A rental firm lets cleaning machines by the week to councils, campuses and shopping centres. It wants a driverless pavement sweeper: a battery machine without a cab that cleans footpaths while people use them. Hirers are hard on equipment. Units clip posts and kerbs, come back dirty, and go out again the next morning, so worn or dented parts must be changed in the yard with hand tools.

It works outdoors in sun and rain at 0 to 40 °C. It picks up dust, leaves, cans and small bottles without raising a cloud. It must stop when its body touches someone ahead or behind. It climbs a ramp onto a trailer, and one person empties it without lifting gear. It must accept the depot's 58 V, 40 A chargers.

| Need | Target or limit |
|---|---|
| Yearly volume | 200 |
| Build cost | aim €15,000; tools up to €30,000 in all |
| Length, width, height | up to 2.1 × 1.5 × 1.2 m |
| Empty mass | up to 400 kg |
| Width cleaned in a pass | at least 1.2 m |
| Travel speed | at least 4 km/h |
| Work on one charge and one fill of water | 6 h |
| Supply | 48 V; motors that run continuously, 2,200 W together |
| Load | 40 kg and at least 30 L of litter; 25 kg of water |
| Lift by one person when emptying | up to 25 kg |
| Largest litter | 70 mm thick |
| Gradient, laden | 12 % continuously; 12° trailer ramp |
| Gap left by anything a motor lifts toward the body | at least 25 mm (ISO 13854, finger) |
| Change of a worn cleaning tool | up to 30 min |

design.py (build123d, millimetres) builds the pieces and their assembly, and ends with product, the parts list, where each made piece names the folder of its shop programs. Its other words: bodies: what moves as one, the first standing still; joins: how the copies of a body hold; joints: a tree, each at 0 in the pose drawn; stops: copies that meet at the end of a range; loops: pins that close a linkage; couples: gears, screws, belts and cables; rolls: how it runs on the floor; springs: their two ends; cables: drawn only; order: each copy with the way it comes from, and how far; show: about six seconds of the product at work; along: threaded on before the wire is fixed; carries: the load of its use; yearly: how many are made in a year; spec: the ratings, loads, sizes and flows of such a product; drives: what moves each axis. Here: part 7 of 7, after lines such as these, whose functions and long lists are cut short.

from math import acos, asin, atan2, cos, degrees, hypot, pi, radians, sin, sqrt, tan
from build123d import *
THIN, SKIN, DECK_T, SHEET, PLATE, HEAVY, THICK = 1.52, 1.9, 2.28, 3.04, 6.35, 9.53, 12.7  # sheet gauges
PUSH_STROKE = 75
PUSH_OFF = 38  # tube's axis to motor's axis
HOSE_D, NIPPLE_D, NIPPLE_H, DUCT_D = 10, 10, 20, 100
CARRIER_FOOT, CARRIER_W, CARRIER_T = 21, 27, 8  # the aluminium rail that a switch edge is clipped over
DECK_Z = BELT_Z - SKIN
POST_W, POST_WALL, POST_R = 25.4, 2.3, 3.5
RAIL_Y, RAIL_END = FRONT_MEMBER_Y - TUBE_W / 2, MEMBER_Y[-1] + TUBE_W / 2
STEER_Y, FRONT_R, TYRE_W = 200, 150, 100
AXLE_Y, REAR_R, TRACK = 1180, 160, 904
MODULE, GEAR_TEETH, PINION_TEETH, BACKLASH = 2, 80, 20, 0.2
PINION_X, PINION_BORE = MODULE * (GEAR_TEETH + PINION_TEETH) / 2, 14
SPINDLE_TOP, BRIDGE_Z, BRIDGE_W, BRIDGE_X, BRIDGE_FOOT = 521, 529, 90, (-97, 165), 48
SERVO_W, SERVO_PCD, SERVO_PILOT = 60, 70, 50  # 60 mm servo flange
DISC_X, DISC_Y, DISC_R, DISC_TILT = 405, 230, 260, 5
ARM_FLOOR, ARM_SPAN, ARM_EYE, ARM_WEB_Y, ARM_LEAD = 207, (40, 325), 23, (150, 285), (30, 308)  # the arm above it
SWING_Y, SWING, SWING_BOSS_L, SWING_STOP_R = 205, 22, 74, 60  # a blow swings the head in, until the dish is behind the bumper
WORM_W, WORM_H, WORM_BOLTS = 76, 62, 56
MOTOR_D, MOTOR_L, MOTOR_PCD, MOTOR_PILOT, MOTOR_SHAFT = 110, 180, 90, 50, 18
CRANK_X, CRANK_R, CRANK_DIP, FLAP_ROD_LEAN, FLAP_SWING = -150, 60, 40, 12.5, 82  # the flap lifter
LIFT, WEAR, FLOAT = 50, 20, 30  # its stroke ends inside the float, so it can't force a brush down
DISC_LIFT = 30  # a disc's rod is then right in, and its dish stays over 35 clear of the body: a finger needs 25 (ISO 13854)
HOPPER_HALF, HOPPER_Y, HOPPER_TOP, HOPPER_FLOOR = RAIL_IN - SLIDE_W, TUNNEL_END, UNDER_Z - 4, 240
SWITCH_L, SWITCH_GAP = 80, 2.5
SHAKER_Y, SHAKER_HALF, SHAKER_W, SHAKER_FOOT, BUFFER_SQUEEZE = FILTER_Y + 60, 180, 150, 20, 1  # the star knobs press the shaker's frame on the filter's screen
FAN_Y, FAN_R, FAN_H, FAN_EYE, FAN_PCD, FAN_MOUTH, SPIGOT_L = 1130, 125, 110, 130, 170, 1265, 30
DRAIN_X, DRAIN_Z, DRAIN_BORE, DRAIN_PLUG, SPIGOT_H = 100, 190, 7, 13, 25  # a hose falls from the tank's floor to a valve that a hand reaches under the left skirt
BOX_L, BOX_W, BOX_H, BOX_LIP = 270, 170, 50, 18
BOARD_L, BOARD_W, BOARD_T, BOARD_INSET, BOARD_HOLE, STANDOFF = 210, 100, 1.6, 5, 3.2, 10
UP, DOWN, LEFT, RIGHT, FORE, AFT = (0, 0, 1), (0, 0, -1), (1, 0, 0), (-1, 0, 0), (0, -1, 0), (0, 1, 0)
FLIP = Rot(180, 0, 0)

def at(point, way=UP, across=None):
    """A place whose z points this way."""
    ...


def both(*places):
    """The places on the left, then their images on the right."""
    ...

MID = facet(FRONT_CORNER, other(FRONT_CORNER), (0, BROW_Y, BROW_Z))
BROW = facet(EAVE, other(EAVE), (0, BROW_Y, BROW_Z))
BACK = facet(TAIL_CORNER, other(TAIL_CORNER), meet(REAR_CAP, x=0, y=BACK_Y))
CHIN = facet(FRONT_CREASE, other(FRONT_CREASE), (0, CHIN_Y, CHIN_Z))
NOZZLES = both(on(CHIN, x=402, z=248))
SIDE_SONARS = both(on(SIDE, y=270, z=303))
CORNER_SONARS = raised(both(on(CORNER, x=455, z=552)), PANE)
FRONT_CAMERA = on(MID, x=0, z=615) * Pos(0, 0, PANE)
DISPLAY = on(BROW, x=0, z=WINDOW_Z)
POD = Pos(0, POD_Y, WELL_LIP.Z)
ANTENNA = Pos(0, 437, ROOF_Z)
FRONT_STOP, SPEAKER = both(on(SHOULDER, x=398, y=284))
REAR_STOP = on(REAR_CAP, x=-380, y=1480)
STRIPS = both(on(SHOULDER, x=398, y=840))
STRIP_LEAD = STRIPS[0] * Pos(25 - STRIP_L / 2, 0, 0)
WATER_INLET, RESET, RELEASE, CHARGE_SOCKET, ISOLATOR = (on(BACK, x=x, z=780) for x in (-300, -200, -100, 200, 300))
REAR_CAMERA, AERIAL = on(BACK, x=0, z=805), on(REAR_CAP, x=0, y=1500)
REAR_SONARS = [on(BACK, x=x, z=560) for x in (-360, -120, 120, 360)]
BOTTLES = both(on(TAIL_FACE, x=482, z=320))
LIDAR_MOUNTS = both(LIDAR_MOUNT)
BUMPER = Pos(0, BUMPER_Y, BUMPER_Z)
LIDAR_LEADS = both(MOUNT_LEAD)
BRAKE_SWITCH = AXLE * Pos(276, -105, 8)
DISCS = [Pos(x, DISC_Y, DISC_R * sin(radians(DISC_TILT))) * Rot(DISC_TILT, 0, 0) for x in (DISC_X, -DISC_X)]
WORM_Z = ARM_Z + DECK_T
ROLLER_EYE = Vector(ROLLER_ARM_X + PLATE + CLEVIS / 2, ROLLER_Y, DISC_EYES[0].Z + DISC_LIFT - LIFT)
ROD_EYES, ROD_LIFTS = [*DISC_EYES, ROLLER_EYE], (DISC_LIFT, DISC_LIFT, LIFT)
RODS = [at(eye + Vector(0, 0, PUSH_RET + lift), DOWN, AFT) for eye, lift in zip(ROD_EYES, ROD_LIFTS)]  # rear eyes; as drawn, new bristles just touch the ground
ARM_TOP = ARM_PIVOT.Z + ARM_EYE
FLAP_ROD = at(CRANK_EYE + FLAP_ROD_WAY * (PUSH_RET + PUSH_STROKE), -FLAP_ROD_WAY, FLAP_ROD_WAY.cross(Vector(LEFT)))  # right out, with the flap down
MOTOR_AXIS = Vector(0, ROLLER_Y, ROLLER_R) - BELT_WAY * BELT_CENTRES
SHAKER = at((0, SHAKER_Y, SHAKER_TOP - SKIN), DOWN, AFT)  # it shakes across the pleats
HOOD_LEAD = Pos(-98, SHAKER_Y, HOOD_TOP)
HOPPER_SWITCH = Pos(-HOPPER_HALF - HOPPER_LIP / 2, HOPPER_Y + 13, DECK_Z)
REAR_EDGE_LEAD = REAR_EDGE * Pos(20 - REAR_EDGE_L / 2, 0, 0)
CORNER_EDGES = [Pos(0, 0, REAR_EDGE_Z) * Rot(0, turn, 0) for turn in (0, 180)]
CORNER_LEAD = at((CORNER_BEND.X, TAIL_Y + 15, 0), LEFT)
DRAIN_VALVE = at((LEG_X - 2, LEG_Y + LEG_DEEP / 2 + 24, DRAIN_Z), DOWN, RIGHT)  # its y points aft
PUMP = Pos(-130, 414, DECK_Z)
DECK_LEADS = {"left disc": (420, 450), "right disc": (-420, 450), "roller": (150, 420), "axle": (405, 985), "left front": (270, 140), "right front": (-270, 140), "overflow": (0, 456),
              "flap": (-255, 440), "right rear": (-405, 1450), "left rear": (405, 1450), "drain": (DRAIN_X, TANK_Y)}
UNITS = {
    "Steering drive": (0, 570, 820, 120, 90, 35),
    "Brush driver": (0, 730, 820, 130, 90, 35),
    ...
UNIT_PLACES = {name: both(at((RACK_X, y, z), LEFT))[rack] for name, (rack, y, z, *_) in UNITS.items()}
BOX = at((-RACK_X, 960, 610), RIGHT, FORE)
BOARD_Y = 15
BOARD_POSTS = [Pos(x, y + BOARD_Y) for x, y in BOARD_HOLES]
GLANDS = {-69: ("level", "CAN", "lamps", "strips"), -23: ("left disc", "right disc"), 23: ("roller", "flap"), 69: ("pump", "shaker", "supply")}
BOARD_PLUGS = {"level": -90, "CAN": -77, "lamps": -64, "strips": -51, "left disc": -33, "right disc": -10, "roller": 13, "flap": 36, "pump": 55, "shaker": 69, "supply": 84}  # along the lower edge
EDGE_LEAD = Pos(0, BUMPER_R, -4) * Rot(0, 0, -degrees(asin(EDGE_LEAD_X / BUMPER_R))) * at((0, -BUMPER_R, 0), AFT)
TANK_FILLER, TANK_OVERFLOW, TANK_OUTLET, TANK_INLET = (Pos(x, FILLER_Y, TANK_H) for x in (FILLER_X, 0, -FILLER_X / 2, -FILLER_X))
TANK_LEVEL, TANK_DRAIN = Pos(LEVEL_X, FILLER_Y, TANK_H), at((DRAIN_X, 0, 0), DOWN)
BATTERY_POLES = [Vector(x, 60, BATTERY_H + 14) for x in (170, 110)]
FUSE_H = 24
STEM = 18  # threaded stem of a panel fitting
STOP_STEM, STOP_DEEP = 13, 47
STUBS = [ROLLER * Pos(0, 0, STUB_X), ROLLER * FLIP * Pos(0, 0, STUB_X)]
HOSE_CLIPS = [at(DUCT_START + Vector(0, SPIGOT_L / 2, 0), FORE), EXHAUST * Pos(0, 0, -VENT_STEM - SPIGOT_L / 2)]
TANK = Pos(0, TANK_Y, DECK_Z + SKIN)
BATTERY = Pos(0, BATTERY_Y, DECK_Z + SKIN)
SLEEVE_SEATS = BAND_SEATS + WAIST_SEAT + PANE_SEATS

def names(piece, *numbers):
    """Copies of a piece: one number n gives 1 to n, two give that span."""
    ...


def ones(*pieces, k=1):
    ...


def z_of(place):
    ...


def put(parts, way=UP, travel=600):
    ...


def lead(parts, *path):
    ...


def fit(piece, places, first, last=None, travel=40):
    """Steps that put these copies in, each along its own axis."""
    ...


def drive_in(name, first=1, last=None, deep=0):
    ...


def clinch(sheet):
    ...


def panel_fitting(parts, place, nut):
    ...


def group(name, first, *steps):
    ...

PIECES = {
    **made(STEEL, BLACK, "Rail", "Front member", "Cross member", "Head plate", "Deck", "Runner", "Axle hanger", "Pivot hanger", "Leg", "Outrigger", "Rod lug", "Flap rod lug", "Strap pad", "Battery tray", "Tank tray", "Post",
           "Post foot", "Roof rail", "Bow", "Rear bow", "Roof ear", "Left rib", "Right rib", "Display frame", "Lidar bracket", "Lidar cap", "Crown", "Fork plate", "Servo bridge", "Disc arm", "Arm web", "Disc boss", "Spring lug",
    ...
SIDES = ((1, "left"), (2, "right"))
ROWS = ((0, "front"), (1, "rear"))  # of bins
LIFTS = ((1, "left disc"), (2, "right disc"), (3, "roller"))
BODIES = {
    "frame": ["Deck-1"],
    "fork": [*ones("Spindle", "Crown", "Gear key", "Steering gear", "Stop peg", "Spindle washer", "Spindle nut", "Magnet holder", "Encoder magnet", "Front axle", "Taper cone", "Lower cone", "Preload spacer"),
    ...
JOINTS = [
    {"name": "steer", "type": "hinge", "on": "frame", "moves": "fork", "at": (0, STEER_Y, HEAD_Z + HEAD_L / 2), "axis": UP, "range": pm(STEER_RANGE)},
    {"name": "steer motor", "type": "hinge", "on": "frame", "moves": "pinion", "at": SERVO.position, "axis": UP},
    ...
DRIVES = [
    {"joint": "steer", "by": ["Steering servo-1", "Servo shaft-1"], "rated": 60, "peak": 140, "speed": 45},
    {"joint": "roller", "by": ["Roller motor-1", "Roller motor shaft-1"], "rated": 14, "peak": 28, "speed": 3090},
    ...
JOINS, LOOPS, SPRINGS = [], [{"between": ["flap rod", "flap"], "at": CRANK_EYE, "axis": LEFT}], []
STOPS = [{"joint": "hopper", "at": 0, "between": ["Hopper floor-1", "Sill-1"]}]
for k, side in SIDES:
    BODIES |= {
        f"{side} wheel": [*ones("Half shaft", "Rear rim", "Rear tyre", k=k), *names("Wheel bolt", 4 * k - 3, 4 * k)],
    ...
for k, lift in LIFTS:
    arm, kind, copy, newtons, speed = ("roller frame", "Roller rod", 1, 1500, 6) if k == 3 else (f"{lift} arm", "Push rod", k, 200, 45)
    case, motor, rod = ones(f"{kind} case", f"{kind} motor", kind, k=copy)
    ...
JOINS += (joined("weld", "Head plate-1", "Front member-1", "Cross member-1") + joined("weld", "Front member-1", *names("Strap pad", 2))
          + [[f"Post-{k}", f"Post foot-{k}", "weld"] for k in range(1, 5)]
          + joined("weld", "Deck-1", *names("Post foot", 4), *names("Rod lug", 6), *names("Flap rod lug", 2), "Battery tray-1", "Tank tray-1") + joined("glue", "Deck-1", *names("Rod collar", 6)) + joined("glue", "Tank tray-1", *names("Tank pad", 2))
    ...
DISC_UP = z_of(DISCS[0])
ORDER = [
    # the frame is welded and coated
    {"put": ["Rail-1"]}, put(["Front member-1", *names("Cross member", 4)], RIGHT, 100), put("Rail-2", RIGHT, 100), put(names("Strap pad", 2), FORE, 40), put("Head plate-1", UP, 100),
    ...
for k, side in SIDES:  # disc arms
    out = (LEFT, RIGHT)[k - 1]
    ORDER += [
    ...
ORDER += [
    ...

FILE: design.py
    group("hood", "Hood-1", put(names("Hood end", 2), DOWN, 200), put("Hood grommet-1", UP, 20), put(["Fan case-1", "Impeller-1"], UP, 60), *drive_in("Fan screw"), put(names("Handle", 2), UP, 40), *drive_in("Handle screw"),
          put("@shaker", DOWN, 150), *drive_in("Buffer screw", 5, 8)),
    put("@hood", UP, 600), put(names("Star knob", 4), UP, 40), group("hose", "Exhaust hose-1", *fit("Hose clip", HOSE_CLIPS, 1, 2, 30)), put("@hose", AFT, 60),
    put(names("Tank pad", 2), UP, 600), group("tank", "Tank-1", put("Drain spigot-1", DOWN, 20), put(["Filler cap-1", "Dip tube-1", "Level switch-1", *names("Tank nipple", 2)], UP, 430)),
    put(["@tank"], UP, 600), put("Battery-1", UP, 600), put("Terminal fuse-1", UP, 40),
    put(["Tank strap-1", "Battery strap-1"], UP, 600), *drive_in("Hold-down screw"), put("Pump-1", UP, 600), *drive_in("Pump screw"),
    group("power rack", "Power rack-1", *clinch("Power rack-1")), group("signal rack", "Signal rack-1", *clinch("Signal rack-1")), put("@power rack", LEFT, 250), put("@signal rack", RIGHT, 250), *drive_in("Rack screw"),
    *(put([f"{name}-1" for name in UNITS if UNITS[name][0] == k], way, 200) for k, way in enumerate((LEFT, RIGHT))), *drive_in("Unit screw"),
    group("box", "Board box-1", put(names("Standoff", len(BOARD_POSTS)), LEFT, 20), *clinch("Board box-1"), put(names("Gland", 4), DOWN, 40), put(names("Large panel nut", 9, 12), UP, 10), put("Board-1", RIGHT, 80), *drive_in("Board screw")),
    put("@box", RIGHT, 200), *drive_in("Box screw"), put("Box lid-1", RIGHT, 150), *drive_in("Lid screw"),
    # body
    *(group(f"strap {k}", f"Bumper strap-{k}", put(f"Strap gusset-{k}", AFT, 40)) for k, _ in SIDES), put(["@strap 1", "@strap 2"], FORE, 200), *drive_in("Strap bolt"),
    group("fascia", "Fascia-1", put(names("Lamp", 2), FORE, 40), put(names("Large panel nut", 2), AFT, 30), put(names("Nozzle", 2), CHIN.z_dir, 40), put(names("Small panel nut", 2), -CHIN.z_dir, 30)),
    put("@fascia", FORE, 300), *drive_in("Fascia screw"),
    group("bumper", "Bumper bar-1", put(["Left bumper tab-1", "Right bumper tab-1"], AFT, 40), put(ones("Switch edge", "Edge carrier"), FORE, 60), *drive_in("Edge screw")), put("@bumper", FORE, 200), *drive_in("Bumper screw"),
    group("tail", "Tail-1", *(put(f"Extinguisher holder-{k}", z_of(BOTTLES[k - 1]), 60) for k, _ in SIDES), *drive_in("Holder screw")), put("@tail", AFT, 200), *drive_in("Jamb screw"),
    *(put(ones("Corner switch edge", "Corner edge carrier", k=k), AFT, 200) for k, _ in SIDES), *drive_in("Corner edge screw"),
    group("back", "Back-1", *clinch("Back-1"), *panel_fitting(ones("Stop button", "Stop button head", k=2), REAR_STOP, "Large panel nut-5"), put("Stop button contacts-2", -z_of(REAR_STOP), 30),
          *panel_fitting("Charge socket-1", CHARGE_SOCKET, "Large panel nut-6"), *panel_fitting("Isolator-1", ISOLATOR, "Large panel nut-7"), *panel_fitting("Water inlet-1", WATER_INLET, "Large panel nut-14"),
          *panel_fitting("Reset button-1", RESET, "Large panel nut-15"), *panel_fitting("Release knob-1", RELEASE, "Large panel nut-16"), *panel_fitting(ones("Rear camera", "Rear camera lens"), REAR_CAMERA, "Large panel nut-17"),
          *panel_fitting("Radio aerial-1", AERIAL, "Large panel nut-18"), *panel_fitting(names("Sonar", 5, 8), REAR_SONARS[0], names("Small panel nut", 9, 12))),
    put("@back", AFT, 300), *drive_in("Sill screw", 9, 11), *drive_in("Eave screw", 7, 8, POST_W), put("Exhaust vent-1", BACK.z_dir, 60),
    *(group(f"{side} {row} bin", f"{row.title()} bin floor-{k}", put(f"{row.title()} bin side-{2 * k - 1}", RIGHT, 40), put(f"{row.title()} bin side-{2 * k}", LEFT, 40), put(f"Bin grip-{2 * k - 1 + j}", UP, 40))
      for k, side in SIDES for j, row in ROWS),
    group("hopper", "Hopper floor-1", put("Left hopper side-1", LEFT, 60), put("Right hopper side-1", RIGHT, 60), put("Hatch-1", AFT, 60), put(["Hopper lid-1", "Throat-1", "Bin guide-1"], UP, 320), put(names("Row guide", 2), UP, 320),
          put(ones("Rear switch edge", "Rear edge carrier"), AFT, 60), lead(names("Rear edge screw", 4), (0, -120, 0), (0, 0, 300)), lead("Hatch pull-1", (0, -120, 0), (0, 0, 200)), *drive_in("Pull screw"),
          *(put(ones("Lock barrel", "Lock plug", k=k), AFT, 60) for k, _ in SIDES), put(names("Lock nut", 2), FORE, 30),
          *(put(ones("Outer slide rail", "Middle slide rail", "Inner slide rail", k=k), (LEFT, RIGHT)[k - 1], 40) for k, _ in SIDES), *drive_in("Slide screw"), put([f"@{side} {row} bin" for _, side in SIDES for _, row in ROWS], UP, 320)),
    put("@hopper", AFT, 700), *drive_in("Runner screw"),
    lead(names("Lock cam", 2), (0, -25, 0), (0, 0, -300)), lead(names("Cam screw", 2), (0, -20, 0), (0, 0, -300)),
    lead("Display-1", z_of(DISPLAY) * -40, (0, 240, 0), (0, 0, 300)), *drive_in("Display screw"),
    group("nose", "Nose-1", put("Camera well-1", DOWN, 100), put("Well floor-1", DOWN, 100), *clinch("Nose-1"), put("Display pane-1", -BROW.z_dir, 20),
          put("Hood grommet-3", UP, 20), put(ones("Roof camera", "Roof camera head", "Roof camera lens", "Roof camera lamp"), UP, 100), *drive_in("Pod screw"),
          *(step for k, side in SIDES for step in (put(f"{side.title()} corner pane-1", z_of(CORNER_SONARS[k - 1]), 40), *panel_fitting(f"Sonar-{k + 2}", CORNER_SONARS[k - 1], f"Small panel nut-{k + 4}")))),
    put("@nose", BROW.z_dir, 400), *drive_in("Nose screw"), put("Band-1", FORE, 100), *fit("Pane sleeve", SLEEVE_SEATS, 1, 5, 10), *drive_in("Band screw"), put(["Front camera-1", "Front camera lens-1"], MID.z_dir, 60),
    lead("Large panel nut-13", MID.z_dir * -40, (0, 300, 0), (0, 0, 500)),
]
for k, side in SIDES:
    out, name, corner = (LEFT, RIGHT)[k - 1], side.title(), z_of(CORNER_SONARS[k - 1])
    ORDER += [
        group(f"{side} flank", f"{name} flank-1", *clinch(f"{name} flank-1"), put(f"Light strip-{k}", z_of(STRIPS[k - 1]), 30),
              *panel_fitting((ones("Stop button", "Stop button head"), "Speaker-1")[k - 1], STRIPS[k - 1], f"Large panel nut-{k + 2}"), *([put("Stop button contacts-1", -z_of(FRONT_STOP), 30)] if k == 1 else []),
              put(f"{name} flank pane-1", out, 40), *fit("Pane sleeve", SLEEVE_SEATS, 3 * k + 3, 3 * k + 5, 10), *drive_in("Pane screw", 3 * k - 2, 3 * k)),
        put(f"@{side} flank", out, 300), *drive_in("Sill screw", 4 * k - 3, 4 * k), *drive_in("Eave screw", 3 * k - 2, 3 * k, POST_W),
        group(f"{side} lidar bracket", f"Lidar bracket-{k}", put(f"Lidar cap-{k}", UP, 30)), put(names("Mount sleeve", 4 * k - 3, 4 * k), corner, 10),
        put(f"@{side} lidar bracket", corner, 100), *drive_in("Mount screw", 4 * k - 3, 4 * k),
        put(f"Lidar grommet-{k}", corner, 20), put(ones("Lidar base", "Lidar head", k=k), -Plane(LIDAR_MOUNTS[k - 1]).y_dir, 150), *drive_in("Lidar screw", 3 * k - 2, 3 * k),
        put(f"Guard dish-{k}", -DISC_UP, 150), put(f"Disc brush-{k}", -DISC_UP, 150), put(names("Washer M6", 3 * k - 2, 3 * k), -DISC_UP, 40), *drive_in("Brush screw", 3 * k - 2, 3 * k), put(ones("Extinguisher", "Extinguisher valve", k=k), UP, 300),
    ]
ORDER += [
    # the roller goes in from the right with the skirt off, as it does when it is changed
    put("Roller brush-1", RIGHT, 850),
    group("idler cup", "Idler cup-1", put(ones("Bearing inner ring", "Bearing outer ring", k=4), LEFT, 40)),
    group("idler stub", "Idler stub-1", put("Drive pin-2", Plane(STUBS[1]).y_dir, 100), put("Roller shield-2", RIGHT, 60)),
    group("idler", "Idler arm-1", put("@idler cup", RIGHT, 60), *drive_in("Cup screw", 4, 6), put("@idler stub", LEFT, 100), put("Hub washer-5", RIGHT, 30), *drive_in("Stub screw")),
    lead(["@idler", "Tunnel cover-1"], (-100, 0, 0), (0, 0, -350)), *drive_in("Idler screw"), *drive_in("Cover screw"),
    put("Side flap-2", DOWN, 100), put("Side clamp-2", DOWN, 100), *drive_in("Side flap screw", 4, 6),
    *(group(f"{side} skirt", f"Skirt-{k}", *panel_fitting(f"Sonar-{k}", SIDE_SONARS[k - 1], f"Small panel nut-{k + 2}")) for k, side in SIDES),
    put("@left skirt", LEFT, 200), put("@right skirt", RIGHT, 200), *drive_in("Skirt screw"),
    group("roof", "Roof-1", put(["Roof gasket-1", *names("Long stiffener", 2), *names("Short stiffener", 2)], DOWN, 40), *panel_fitting(["Antenna base-1", "Antenna dome-1"], ANTENNA, "Large panel nut-8")),
    put("@roof", UP, 200), *drive_in("Roof screw"),
    put(["Hand control-1", *names("Control stick", 2)], UP, 100),
]


def cable(d, finish, *points, to=(), bend=4):
    """A cable through these corners of the frame, each rounded at bend diameters; to lists (body, place) on its way to a socket that moves."""
    points = [Vector(p) for p in points]
    ways = [(q - p).normalized() for p, q in zip(points, points[1:])]
    through = [["frame", points[0], ways[0]]]
    for p, a, b in zip(points[1:], ways, ways[1:]):
        back = bend * d * tan(radians(a.get_angle(b) / 2))
        through += [["frame", p - a * back, a], ["frame", p + b * back, b]]
    through += [["frame", points[-1], ways[-1]]] + [[body, place.position, -z_of(place)] for body, place in to]
    return {"d": d, "finish": f"{finish} rubber", "through": through}


def socket(name, along, z, row=0):
    """From a rack unit's socket, straight up or down to the height z. The fuse box has a socket on top too."""
    side = 1 if z > UNITS[name][2] else -1
    p = (UNIT_PLACES[name] * Pos(0, side * (UNITS[name][4] / 2 + 8), 16 + 5 * row)).position + Vector(0, along, 0)
    return [p, Vector(p.X, p.Y, z)]


def link(d, finish, a, along_a, b, along_b, z, row=0):
    return cable(d, finish, *socket(a, along_a, z, row), *socket(b, along_b, z, row)[::-1])


def tail(place, *depths):
    """Points on a fitting's axis, behind its panel."""
    return [(place * Pos(0, 0, -depth)).position for depth in depths]


def plug(name, z):
    """From a plug of the board, through its gland, down to the height z."""
    x = BOARD_PLUGS[name]
    gland, leads = next((gland, leads) for gland, leads in GLANDS.items() if name in leads)
    turn = radians(210 - 240 * leads.index(name) / (len(leads) - 1))
    lane, lift = gland + 4.6 * cos(turn), BOX_H / 2 + 4.6 * sin(turn)
    way = [(x, BOARD_Y - BOARD_W / 2, STANDOFF + BOARD_T + 4), (x, BOARD_Y - BOARD_W / 2 - 10, STANDOFF + BOARD_T + 4), (lane, 16 - BOX_W / 2, lift), (lane, z - BOX.position.Z, lift)]
    return [(BOX * Pos(p)).position for p in way]


def level(points, x=None, y=None, z=None):
    """The points, and one more: the last with these coordinates changed."""
    return [*points, Vector(*(old if new is None else new for old, new in zip(Vector(points[-1]), (x, y, z))))]


def route(start, *moves):
    """Corners from start on; each move gives the coordinates that change."""
    for move in moves:
        start = level(start, **move)
    return start


ROD_GLAND = at((-0.9 * PUSH_OFF, 0, -6), DOWN)


def rod_lead(k):
    return [(f"{LIFTS[k][1]} rod case", RODS[k] * ROD_GLAND)]


def coil(start, radius, pitch, turns):
    """The turns of a coiled lead that comes down to start, and winds aft from there."""
    angles = [k * pi / 2 for k in range(4 * turns + 1)]
    return [("frame", at(Vector(start) + Vector(radius * (cos(a) - 1), pitch * a / (2 * pi), -radius * sin(a)), (radius * sin(a), -pitch / (2 * pi), radius * cos(a)))) for a in angles]


def disc_lead(k):
    """Down through the arm, and past the swing pin to the motor."""
    arm = [(f"{SIDES[k][1]} disc arm", DISCS[k] * Pos(*ARM_LEAD, z)) for z in (ARM_TOP - 10, ARM_FLOOR - 4)]
    return arm + [(f"{SIDES[k][1]} disc head", DISCS[k] * at((ARM_LEAD[0], y, WORM_Z + WORM_H / 2), AFT)) for y in (SWING_Y + 35, WORM_W / 2 + 125)]


PLUS, MINUS = ((BATTERY * Pos(pole)).position for pole in BATTERY_POLES)
PUMP_AXIS = PUMP.position + Vector(0, 0, 30)
SUCTION, INLET, OVERFLOW, LEVEL = ((TANK * hole * Pos(0, 0, NIPPLE_H)).position for hole in (TANK_OUTLET, TANK_INLET, TANK_OVERFLOW, TANK_LEVEL))
STRIP_LEADS = both(STRIP_LEAD)
ROD_LEAD_Z = RODS[0].position.Z + 60
# Rails, all:
#   51.2 V, 100 A from the battery, through its terminal fuse and the isolator; 58 V, 40 A in from the charging socket, through a fuse of its own. Two contactors in series feed the fuse box's switched bar:
#     traction controller 80 A (axle motor 22 A, peak 45 A; brake; encoder), roller controller 50 A (motor 17 A, peak 35 A; Hall sensors),
#     steering drive 15 A (servo 5 A, peak 12 A; both encoders), brush driver 2 x 10 A (disc motors 2.5 A, stalled 8 A), fan driver 10 A (5 A), 12 V converter.
#   24 V, 10 A from its converter, ahead of the contactors: safety relay, receiver and antenna, router (lidars, three cameras, radio aerial; the roof camera drives its own pan and tilt motors), computer (display, speaker, eight sonars).
#   12 V, 25 A from its converter to the board's 23 A header and 15 A fuse: four MOSFET bridges, each behind a 4 A fuse and limited by its shunt to 3.2 A for the roller's and the flap's rod,
#     and to 2.7 A for the discs' (their leads bring each rod's potentiometer back);
#     four switches, each behind its own fuse: pump 2 A (fuse 4 A), shaker 2 A (4 A), lamps 0.5 A (2 A), light strips 1 A (2 A); an input for the tank's level switch.
#   Both stop buttons, the four switch edges, the hopper switch, the brake's release switch and the charging socket's pilot contact end at the safety relay. It holds each contactor's coil
#     on a channel of its own, watches their mirror contacts, and enables the traction controller: it cuts every drive, and the axle's brake closes.
#   The reset button closes the contactors again. While an edge is still pressed, the relay then allows only a creep away from it.
#   The release knob holds the brake open for pushing. It needs the service key, which comes out only with the brake on; while the brake's lever is pulled, the relay takes no reset.
#   The discs stop turning before they lift, and a rod that meets its current limit goes back down.
#   Lidars, cameras and sonars slow the machine to 0.2 m/s near anything in its way, so that it stops within an edge's give.
#   CAN runs from the computer to the board, and to the five motor drivers in a chain.
# Water runs from the inlet into the tank, and through dip tube and pump to both nozzles. The board pulses the pump for one second in seven, so that 23 L last over 6 hours;
#   when the level switch opens it stops the pump, and the computer ends the run. The drain cock empties the tank.
# Air runs under the flaps, through tunnel, hopper, baffle, filter, fan and exhaust hose, and out of the back's vent.
# Each lead is drawn as one sheath with all its cores; plugs, cable ties and the water hoses' clamps are not drawn
CABLES = [
    # battery and 48 V
    cable(8, "red", *route([PLUS + Vector(0, 0, FUSE_H)], {"z": 893}, {"x": ISOLATOR.position.X - 6, "y": 960}, {"z": 778}, {"y": tail(ISOLATOR, 40)[0].Y})),
    cable(8, "red", *route([tail(ISOLATOR, 40)[0] + Vector(6, 0, 0)], {"y": 1475}, {"x": 347, "z": 462}, {"y": 850}), socket("Fuse box", 30, 462, -1)[0]),
    cable(8, "black", *route([MINUS], {"z": 860}, {"x": 280, "y": 885}, {"z": 500}, {"x": 347}), socket("Fuse box", 65, 500, -1)[0]),
    cable(14, "black", *route(tail(CHARGE_SOCKET * Pos(-3, 0, 0), 30), {"y": 1488}, {"x": 370, "z": 462}, {"y": 835}), socket("Fuse box", 15, 462)[0]),  # charging lead, 2 x 10 mm2
    link(8, "red", "Fuse box", 53, "Contactor", -15, 486, -1), link(8, "red", "Contactor", 15, "Second contactor", -19, 525, -1), link(8, "red", "Fuse box", 42, "Second contactor", 15, 474, -1),
    link(10, "orange", "Fuse box", 65, "Traction controller", -65, 500, 1), link(9, "orange", "Fuse box", -60, "Roller controller", 55, 505),
    link(7, "orange", "Fuse box", -65, "Steering drive", 35, 700, -1), link(7, "orange", "Fuse box", -45, "Brush driver", -30, 715, -1),
    link(6, "orange", "Fuse box", 20, "Converter 24 V", 10, 725, -1), link(6, "orange", "Fuse box", 42, "Converter 12 V", -35, 710, -1), link(6, "orange", "Fuse box", 62, "Fan driver", -30, 697, -1),
    # motors
    cable(11, "orange", *route(socket("Traction controller", 40, 495, 1), {"x": 412, "y": 985}, {"z": 219}, {"x": 300}, {"y": 1078}, {"x": 225})),
    cable(6, "grey", *route(socket("Traction controller", 20, 510, 1), {"x": 401, "y": 975}, {"z": 219}, {"x": 285}, {"y": 1060}, {"x": 225})),  # brake and encoder
    cable(6, "black", *route(tail(RELEASE, 30), {"y": 1480}, {"x": 440, "y": 1440, "z": 760}, {"x": 400, "y": 995, "z": 560}, {"z": REAR_R}, {"x": 320, "y": AXLE_Y - 52}, {"x": 280}), bend=10),  # Bowden cable to the brake's lever
    cable(10, "orange", *route(socket("Roller controller", -20, 495), {"y": 420}, {"x": 150}, {"z": 400}), to=[("roller frame", at(MOTOR_AXIS + Vector(150, 0, MOTOR_D / 2)))]),
    cable(8, "orange", *route(socket("Steering drive", -40, 690), {"y": 400}, {"x": PINION_X, "z": BRIDGE_Z + 140}, {"y": STEER_Y + SERVO_W / 2 + 12})),
    cable(4, "grey", *route(socket("Steering drive", -25, 678), {"y": 420}, {"x": 0}, {"y": STEER_Y}, {"z": BRIDGE_Z + 30})),
    cable(7, "orange", *route(socket("Brush driver", 20, 700, 1), {"x": 420, "y": 650}, {"y": 450}, {"z": 400}), to=disc_lead(0)),
    cable(7, "orange", *route(socket("Brush driver", -10, 730, 1), {"x": 400, "y": 620}, {"y": 435}, {"x": -420}, {"y": 450, "z": 520}, {"z": 400}), to=disc_lead(1)),
    cable(7, "orange", *route(socket("Fan driver", 30, 735), {"y": 1455}, {"x": 0}, {"y": FAN_Y + 48})),
    # 24 V and data
    cable(6, "blue", *route(socket("Converter 24 V", 40, 740, 1), {"x": 400, "y": 1020}, {"y": 1470}, {"x": -357}), *socket("Safety relay", 58, 740, 1)[::-1]),
    link(6, "blue", "Safety relay", -58, "Satellite receiver", 40, 735), link(6, "blue", "Satellite receiver", -40, "Router", 58, 730), link(6, "blue", "Router", -60, "Computer", 75, 694, -1),
    cable(5, "violet", *route(socket("Computer", 55, 680, -1), {"z": 680, "y": 790}, {"x": -400, "z": 497}, {"y": 1020}), *plug("CAN", 497)[::-1]),
    cable(5, "violet", *route(socket("Computer", -76, 660, -1), {"y": 440}, {"x": 300}, {"z": 530}, {"x": 357}), *socket("Roller controller", -55, 530, 1)[::-1]),
    cable(5, "violet", *route(socket("Roller controller", 30, 485, 1), {"x": 380, "y": 700}, {"y": 950}), *socket("Traction controller", -40, 485, 1)[::-1]),
    cable(5, "violet", *route(socket("Traction controller", 65, 515), {"y": 1165}, {"z": 720}), *socket("Fan driver", 0, 720)[::-1]),
    link(5, "violet", "Fan driver", -15, "Brush driver", 42, 744), link(5, "violet", "Brush driver", -45, "Steering drive", 15, 735),
    # sensors
    cable(7, "black", *route(tail(LIDAR_LEADS[0], -17.5, 90), {"x": 250, "y": 330, "z": 706}, {"x": -372}, {"y": 750}), *socket("Router", -45, 706, 0)[::-1]),
    cable(7, "black", *route(tail(LIDAR_LEADS[1], -17.5, 90), {"x": -384, "y": 318, "z": 716}, {"y": 765}), *socket("Router", -30, 716, 1)[::-1]),
    cable(5, "black", *route(tail(FRONT_CAMERA, STEM, 90), {"x": -400, "y": 380, "z": 705}, {"y": 760}), *socket("Router", -10, 705, 1)[::-1]),
    cable(5, "black", *route([POD.position + Vector(0, 0, 4)], {"z": 820}, {"x": -410, "y": 390, "z": 715}, {"y": 780}), *socket("Router", 10, 715, 1)[::-1]),
    cable(5, "black", *route(tail(REAR_CAMERA, STEM, 50), {"x": -432}, {"y": 1100}, {"y": 950, "z": 708}), *socket("Router", 24, 708, 1)[::-1]),
    cable(6, "black", *route(tail(AERIAL, STEM, 110), {"x": -398}, {"y": 1100}, {"y": 950, "z": 722}), *socket("Router", 38, 722, 1)[::-1]),
    cable(6, "black", *route(tail(DISPLAY, SKIN + 28.5, 90), {"x": -352, "y": 380, "z": 675}), *socket("Computer", -60, 675)[::-1]),
    cable(5, "black", *route(tail(ANTENNA, STEM, 65), {"x": 220}, {"y": 370}, {"x": -410}, {"y": 960}, {"z": 720}), *socket("Satellite receiver", 0, 720, 1)[::-1]),  # its loop lets the roof be raised, and the lead unplugged
    cable(4, "black", *route(tail(SPEAKER, STEM, 60), {"x": -357, "y": 400, "z": 685}), *socket("Computer", -45, 685, 1)[::-1]),
    cable(4, "black", *route(tail(CORNER_SONARS[0], STEM, 70), {"x": 300, "y": 430, "z": 640}, {"x": -352}), *socket("Computer", -30, 640)[::-1]),
    cable(4, "black", *route(tail(CORNER_SONARS[1], STEM, 70), {"x": -357, "y": 400, "z": 630}), *socket("Computer", -15, 630, 1)[::-1]),
    cable(4, "black", *route(tail(SIDE_SONARS[0], STEM, 40), {"z": 400}, {"x": 429, "y": 445}, {"z": 620}, {"x": -347}), *socket("Computer", 0, 620, -1)[::-1]),
    cable(4, "black", *route(tail(SIDE_SONARS[1], STEM, 40), {"z": 400}, {"x": -429, "y": 445}, {"z": 610}, {"x": -357, "y": 520}), *socket("Computer", 15, 610, 1)[::-1]),
    cable(4, "black", *route(tail(REAR_SONARS[0] * Pos(3, 0, 0), STEM, 60), {"x": -445, "y": 1460, "z": 590}, {"y": 720}), *socket("Computer", 30, 590, 1)[::-1]),
    *(cable(4, "black", *tail(a * Pos(-3, 0, 0), STEM, 42), *tail(b * Pos(3, 0, 0), 42, STEM)) for a, b in zip(REAR_SONARS, REAR_SONARS[1:])),
    # stop circuit
    cable(5, "yellow", *route(tail(FRONT_STOP, STOP_DEEP, 80), {"x": 300, "y": 395}, {"x": -420}, {"y": 1100}, {"z": 725}), *socket("Safety relay", -46, 725, 1)[::-1]),
    cable(5, "yellow", *route(tail(REAR_STOP, STOP_DEEP, 80), {"x": -345, "y": 1400}, {"z": 725}), *socket("Safety relay", 48, 725)[::-1]),

    cable(4, "yellow", *route(tail(BUMPER * EDGE_LEAD, HEAVY + CARRIER_T, -40), {"y": RAIL_Y - 8}, {"z": 370}, {"x": -263, "y": 133}, {"z": 545}, {"x": -300, "y": 380}, {"x": -415, "y": 420}, {"y": 1150}), *socket("Safety relay", -36, 545, 1)[::-1]),
    cable(4, "yellow", *route(socket("Safety relay", 2, 540, 1), {"x": -405, "y": 1450}, {"z": 330}, {"x": REAR_EDGE_LEAD.position.X, "z": 270}, {"z": 230}),
          to=[*coil((REAR_EDGE_LEAD.position.X, 1450, 195), 18, 6, 15), ("hopper", REAR_EDGE_LEAD * Pos(0, 0, CARRIER_T) * FLIP)]),  # the coil pays out as the hopper is drawn
    cable(4, "yellow", *route(tail(CORNER_EDGES[0] * CORNER_LEAD, -CARRIER_T, 41), {"z": 260}, {"y": 1450, "z": 330}, {"z": 480}, {"x": 380, "y": 1512}, {"x": -372}, {"y": 1380}), *socket("Safety relay", 13, 480)[::-1]),
    cable(4, "yellow", *route(tail(CORNER_EDGES[1] * CORNER_LEAD, -CARRIER_T, 32), {"z": 260}, {"y": 1450, "z": 330}, {"z": 570}), *socket("Safety relay", 20, 570, 1)[::-1]),
    cable(4, "yellow", *route([(BRAKE_SWITCH * Pos(6, 0, 12)).position], {"x": 350}, {"y": 1005}, {"x": 392}, {"z": 260}, {"y": 990, "z": 330}, {"z": 478}, {"x": 372, "y": 1040}, {"y": 1400}, {"x": 300, "y": 1462},
                              {"x": -344}, {"y": 1300, "z": 465}), *socket("Safety relay", -16, 465, 1)[::-1]),
    cable(4, "yellow", *route([HOPPER_SWITCH.position + Vector(0, 0, HOPPER_TOP + SWITCH_GAP + SWITCH_L - DECK_Z)], {"z": 505}, {"y": 1150}), *socket("Safety relay", -26, 505, 1)[::-1]),
    cable(4, "yellow", *route(tail(RESET, 30, 60), {"x": -352, "z": 712}), *socket("Safety relay", 38, 712)[::-1]),
    cable(4, "yellow", *route(tail(CHARGE_SOCKET * Pos(7, 0, 0), 30, 55), {"x": 120, "z": 750}, {"x": -250}, {"x": -357, "y": 1490, "z": 688}), *socket("Safety relay", 28, 688, 1)[::-1]),
    *(cable(5, "yellow", *route(socket("Safety relay", along, z + 170, -1), {"y": 1440 + along}, {"z": z}, {"x": x}, {"y": UNITS[name][1] + 90}), *socket(name, pin, z, 1)[::-1])
      for name, pin, along, x, z in (("Second contactor", 0, 18, 410, 530), ("Contactor", 0, 8, 420, 515), ("Traction controller", 54, -2, 445, 500))),
    # 12 V and the board
    cable(7, "red", *route(socket("Converter 12 V", 35, 735, 1), {"x": 415, "y": 1180}, {"y": 1530}, {"z": 462}, {"x": -425}, {"y": plug("supply", 462)[-1].Y}), *plug("supply", 462)[::-1]),
    cable(4, "white", *route(plug("lamps", 455), {"x": -400, "y": 560}, {"x": -380, "y": 520, "z": 520}, {"y": 420}, {"x": -278, "y": 136}, {"z": 338}, {"x": -376, "y": 100}, {"y": STEM})),
    cable(4, "white", *route([(-368, STEM, 338)], {"y": 82}, {"x": 372}, {"y": STEM})),
    cable(4, "white", *route(plug("strips", 480), {"x": -440, "y": 800}, {"y": 370}), *tail(STRIP_LEADS[1] * Pos(2.2, 0, 0), 60, 0)),
    cable(4, "white", *tail(STRIP_LEADS[1] * Pos(-2.2, 0, 0), 0, 50), *tail(STRIP_LEADS[0], 50, 0)),
    cable(5, "grey", *route(plug("left disc", 468), {"x": -385, "y": 560}, {"y": 500, "z": ROD_LEAD_Z}, {"y": 390}, {"x": DISC_X}, {"y": ROD_EYES[0].Y - 0.9 * PUSH_OFF}, {"z": ROD_LEAD_Z - 30}), to=rod_lead(0)),
    cable(5, "grey", *route(plug("right disc", 476), {"x": -DISC_X, "y": 600}, {"y": 500, "z": ROD_LEAD_Z - 8}, {"y": ROD_EYES[1].Y - 0.9 * PUSH_OFF}, {"z": ROD_LEAD_Z - 30}), to=rod_lead(1)),
    cable(5, "grey", *route(plug("roller", 468), {"x": -280}, {"y": 958, "z": ROD_LEAD_Z}, {"x": ROLLER_EYE.X}, {"y": ROLLER_EYE.Y - 0.9 * PUSH_OFF}, {"z": ROD_LEAD_Z - 30}), to=rod_lead(2)),
    cable(5, "grey", *route(plug("flap", 484), {"x": -270}, {"y": 830, "z": 570}, {"y": 520}, dict(zip("xy", DECK_LEADS["flap"])), {"z": 424}, {"x": CRANK_X}, {"z": 402}), to=[("flap rod case", FLAP_ROD * ROD_GLAND)]),
    cable(5, "grey", *route(plug("pump", 460), {"x": -280}, {"y": PUMP_AXIS.Y, "z": PUMP_AXIS.Z}, {"x": PUMP_AXIS.X - 80})),
    cable(5, "grey", *route(plug("shaker", 476), {"x": -292}, {"y": 975, "z": 680}, {"y": SHAKER_Y + 40}, {"x": -150}, {"x": HOOD_LEAD.position.X, "y": SHAKER_Y}, {"z": SHAKER.position.Z - 30}, {"x": -27})),
    cable(4, "grey", *route(plug("level", 488), {"x": -300}, {"y": 640, "z": 600}, {"y": 600, "z": 900}, {"x": LEVEL.X}, {"y": LEVEL.Y}, {"z": LEVEL.Z})),
    # water
    cable(HOSE_D, "blue", *route(tail(WATER_INLET, 30, 130), {"y": 800, "z": 920}, {"y": INLET.Y}, {"x": INLET.X}, {"z": INLET.Z})),
    cable(HOSE_D, "blue", *route([OVERFLOW], {"z": 920}, {"y": DECK_LEADS["overflow"][1]}, {"z": 400})),  # vents the tank too
    cable(HOSE_D, "blue", *route(tail(TANK * TANK_DRAIN, -SPIGOT_H), {"z": 383}, {"x": 200, "y": 628, "z": 380}, {"x": 400, "z": 372}), *tail(DRAIN_VALVE, 368 - DRAIN_Z, STEM)),  # it falls all the way
    cable(HOSE_D, "blue", *route([SUCTION], {"z": 920}, {"x": PUMP_AXIS.X + 60, "y": PUMP_AXIS.Y}, {"z": PUMP_AXIS.Z + 29})),
    cable(6, "blue", *route([PUMP_AXIS + Vector(80, -12, 0)], {"x": 60}, {"x": 270, "y": 300, "z": 510}, {"y": 140}, {"z": 330}), *tail(NOZZLES[0], 70, STEM)),
    cable(6, "blue", *route([PUMP_AXIS + Vector(60, -29, 0)], {"y": 330}, {"x": -268, "z": 510}, {"y": 147}, {"z": 330}), *tail(NOZZLES[1], 70, STEM)),
]

product = {
    "name": "Driverless pavement sweeper",
    "yearly": 200,
    "pieces": PIECES,
    "bodies": BODIES,
    "joins": JOINS,
    "joints": JOINTS,
    "loops": LOOPS,
    "stops": STOPS,
    "springs": SPRINGS,
    "couples": [{"follows": "steer motor", "drive": "steer", "ratio": -GEAR_TEETH / PINION_TEETH, "between": ["Pinion-1", "Steering gear-1"]},
                {"follows": "roller motor", "drive": "roller", "between": ["Large pulley-1", "Small pulley-1"], "belt": "Belt-1"}],
    "rolls": {"along": FORE, "wheels": [["front wheel", "Front tyre-1"], ["left wheel", "Rear tyre-1"], ["right wheel", "Rear tyre-2"]]},
    "drives": DRIVES,
    "cables": CABLES,
    "order": ORDER,
    "carries": [{"on": names("Front bin floor", 2) + names("Rear bin floor", 2), "newtons": 400}, {"on": ["Tank tray-1"], "newtons": 250}],  # litter; water
    # Sweeping takes about 1040 W in all, electronics included.
    "spec": {"grams": 300000, "volts": 48, "watts": 2200, "run_hours": 6},
    "show": [
        {"move": {"left disc lift": DISC_LIFT, "right disc lift": DISC_LIFT, "roller lift": LIFT, "camera tilt": 30}, "seconds": 1},
        {"move": {"steer": 45, "camera pan": 30, "camera tilt": 0}, "seconds": 0.6}, {"move": {"steer": -45, "camera pan": -24}, "seconds": 0.9},
        {"move": {"steer": 0, "camera pan": 0, "left disc lift": 0, "right disc lift": 0, "roller lift": 0, "left disc": 240, "right disc": 240}, "seconds": 1},
        {"move": {"roll": 450, "left disc": 840, "right disc": 840, "roller": 1440, "fan": 2880}, "seconds": 1.5, "steady": True},
        {"move": {"roll": 900, "left disc": 1440, "right disc": 1440, "roller": 2880, "fan": 5760, "flap lift": PUSH_STROKE}, "seconds": 1.7, "steady": True},
    ],
}
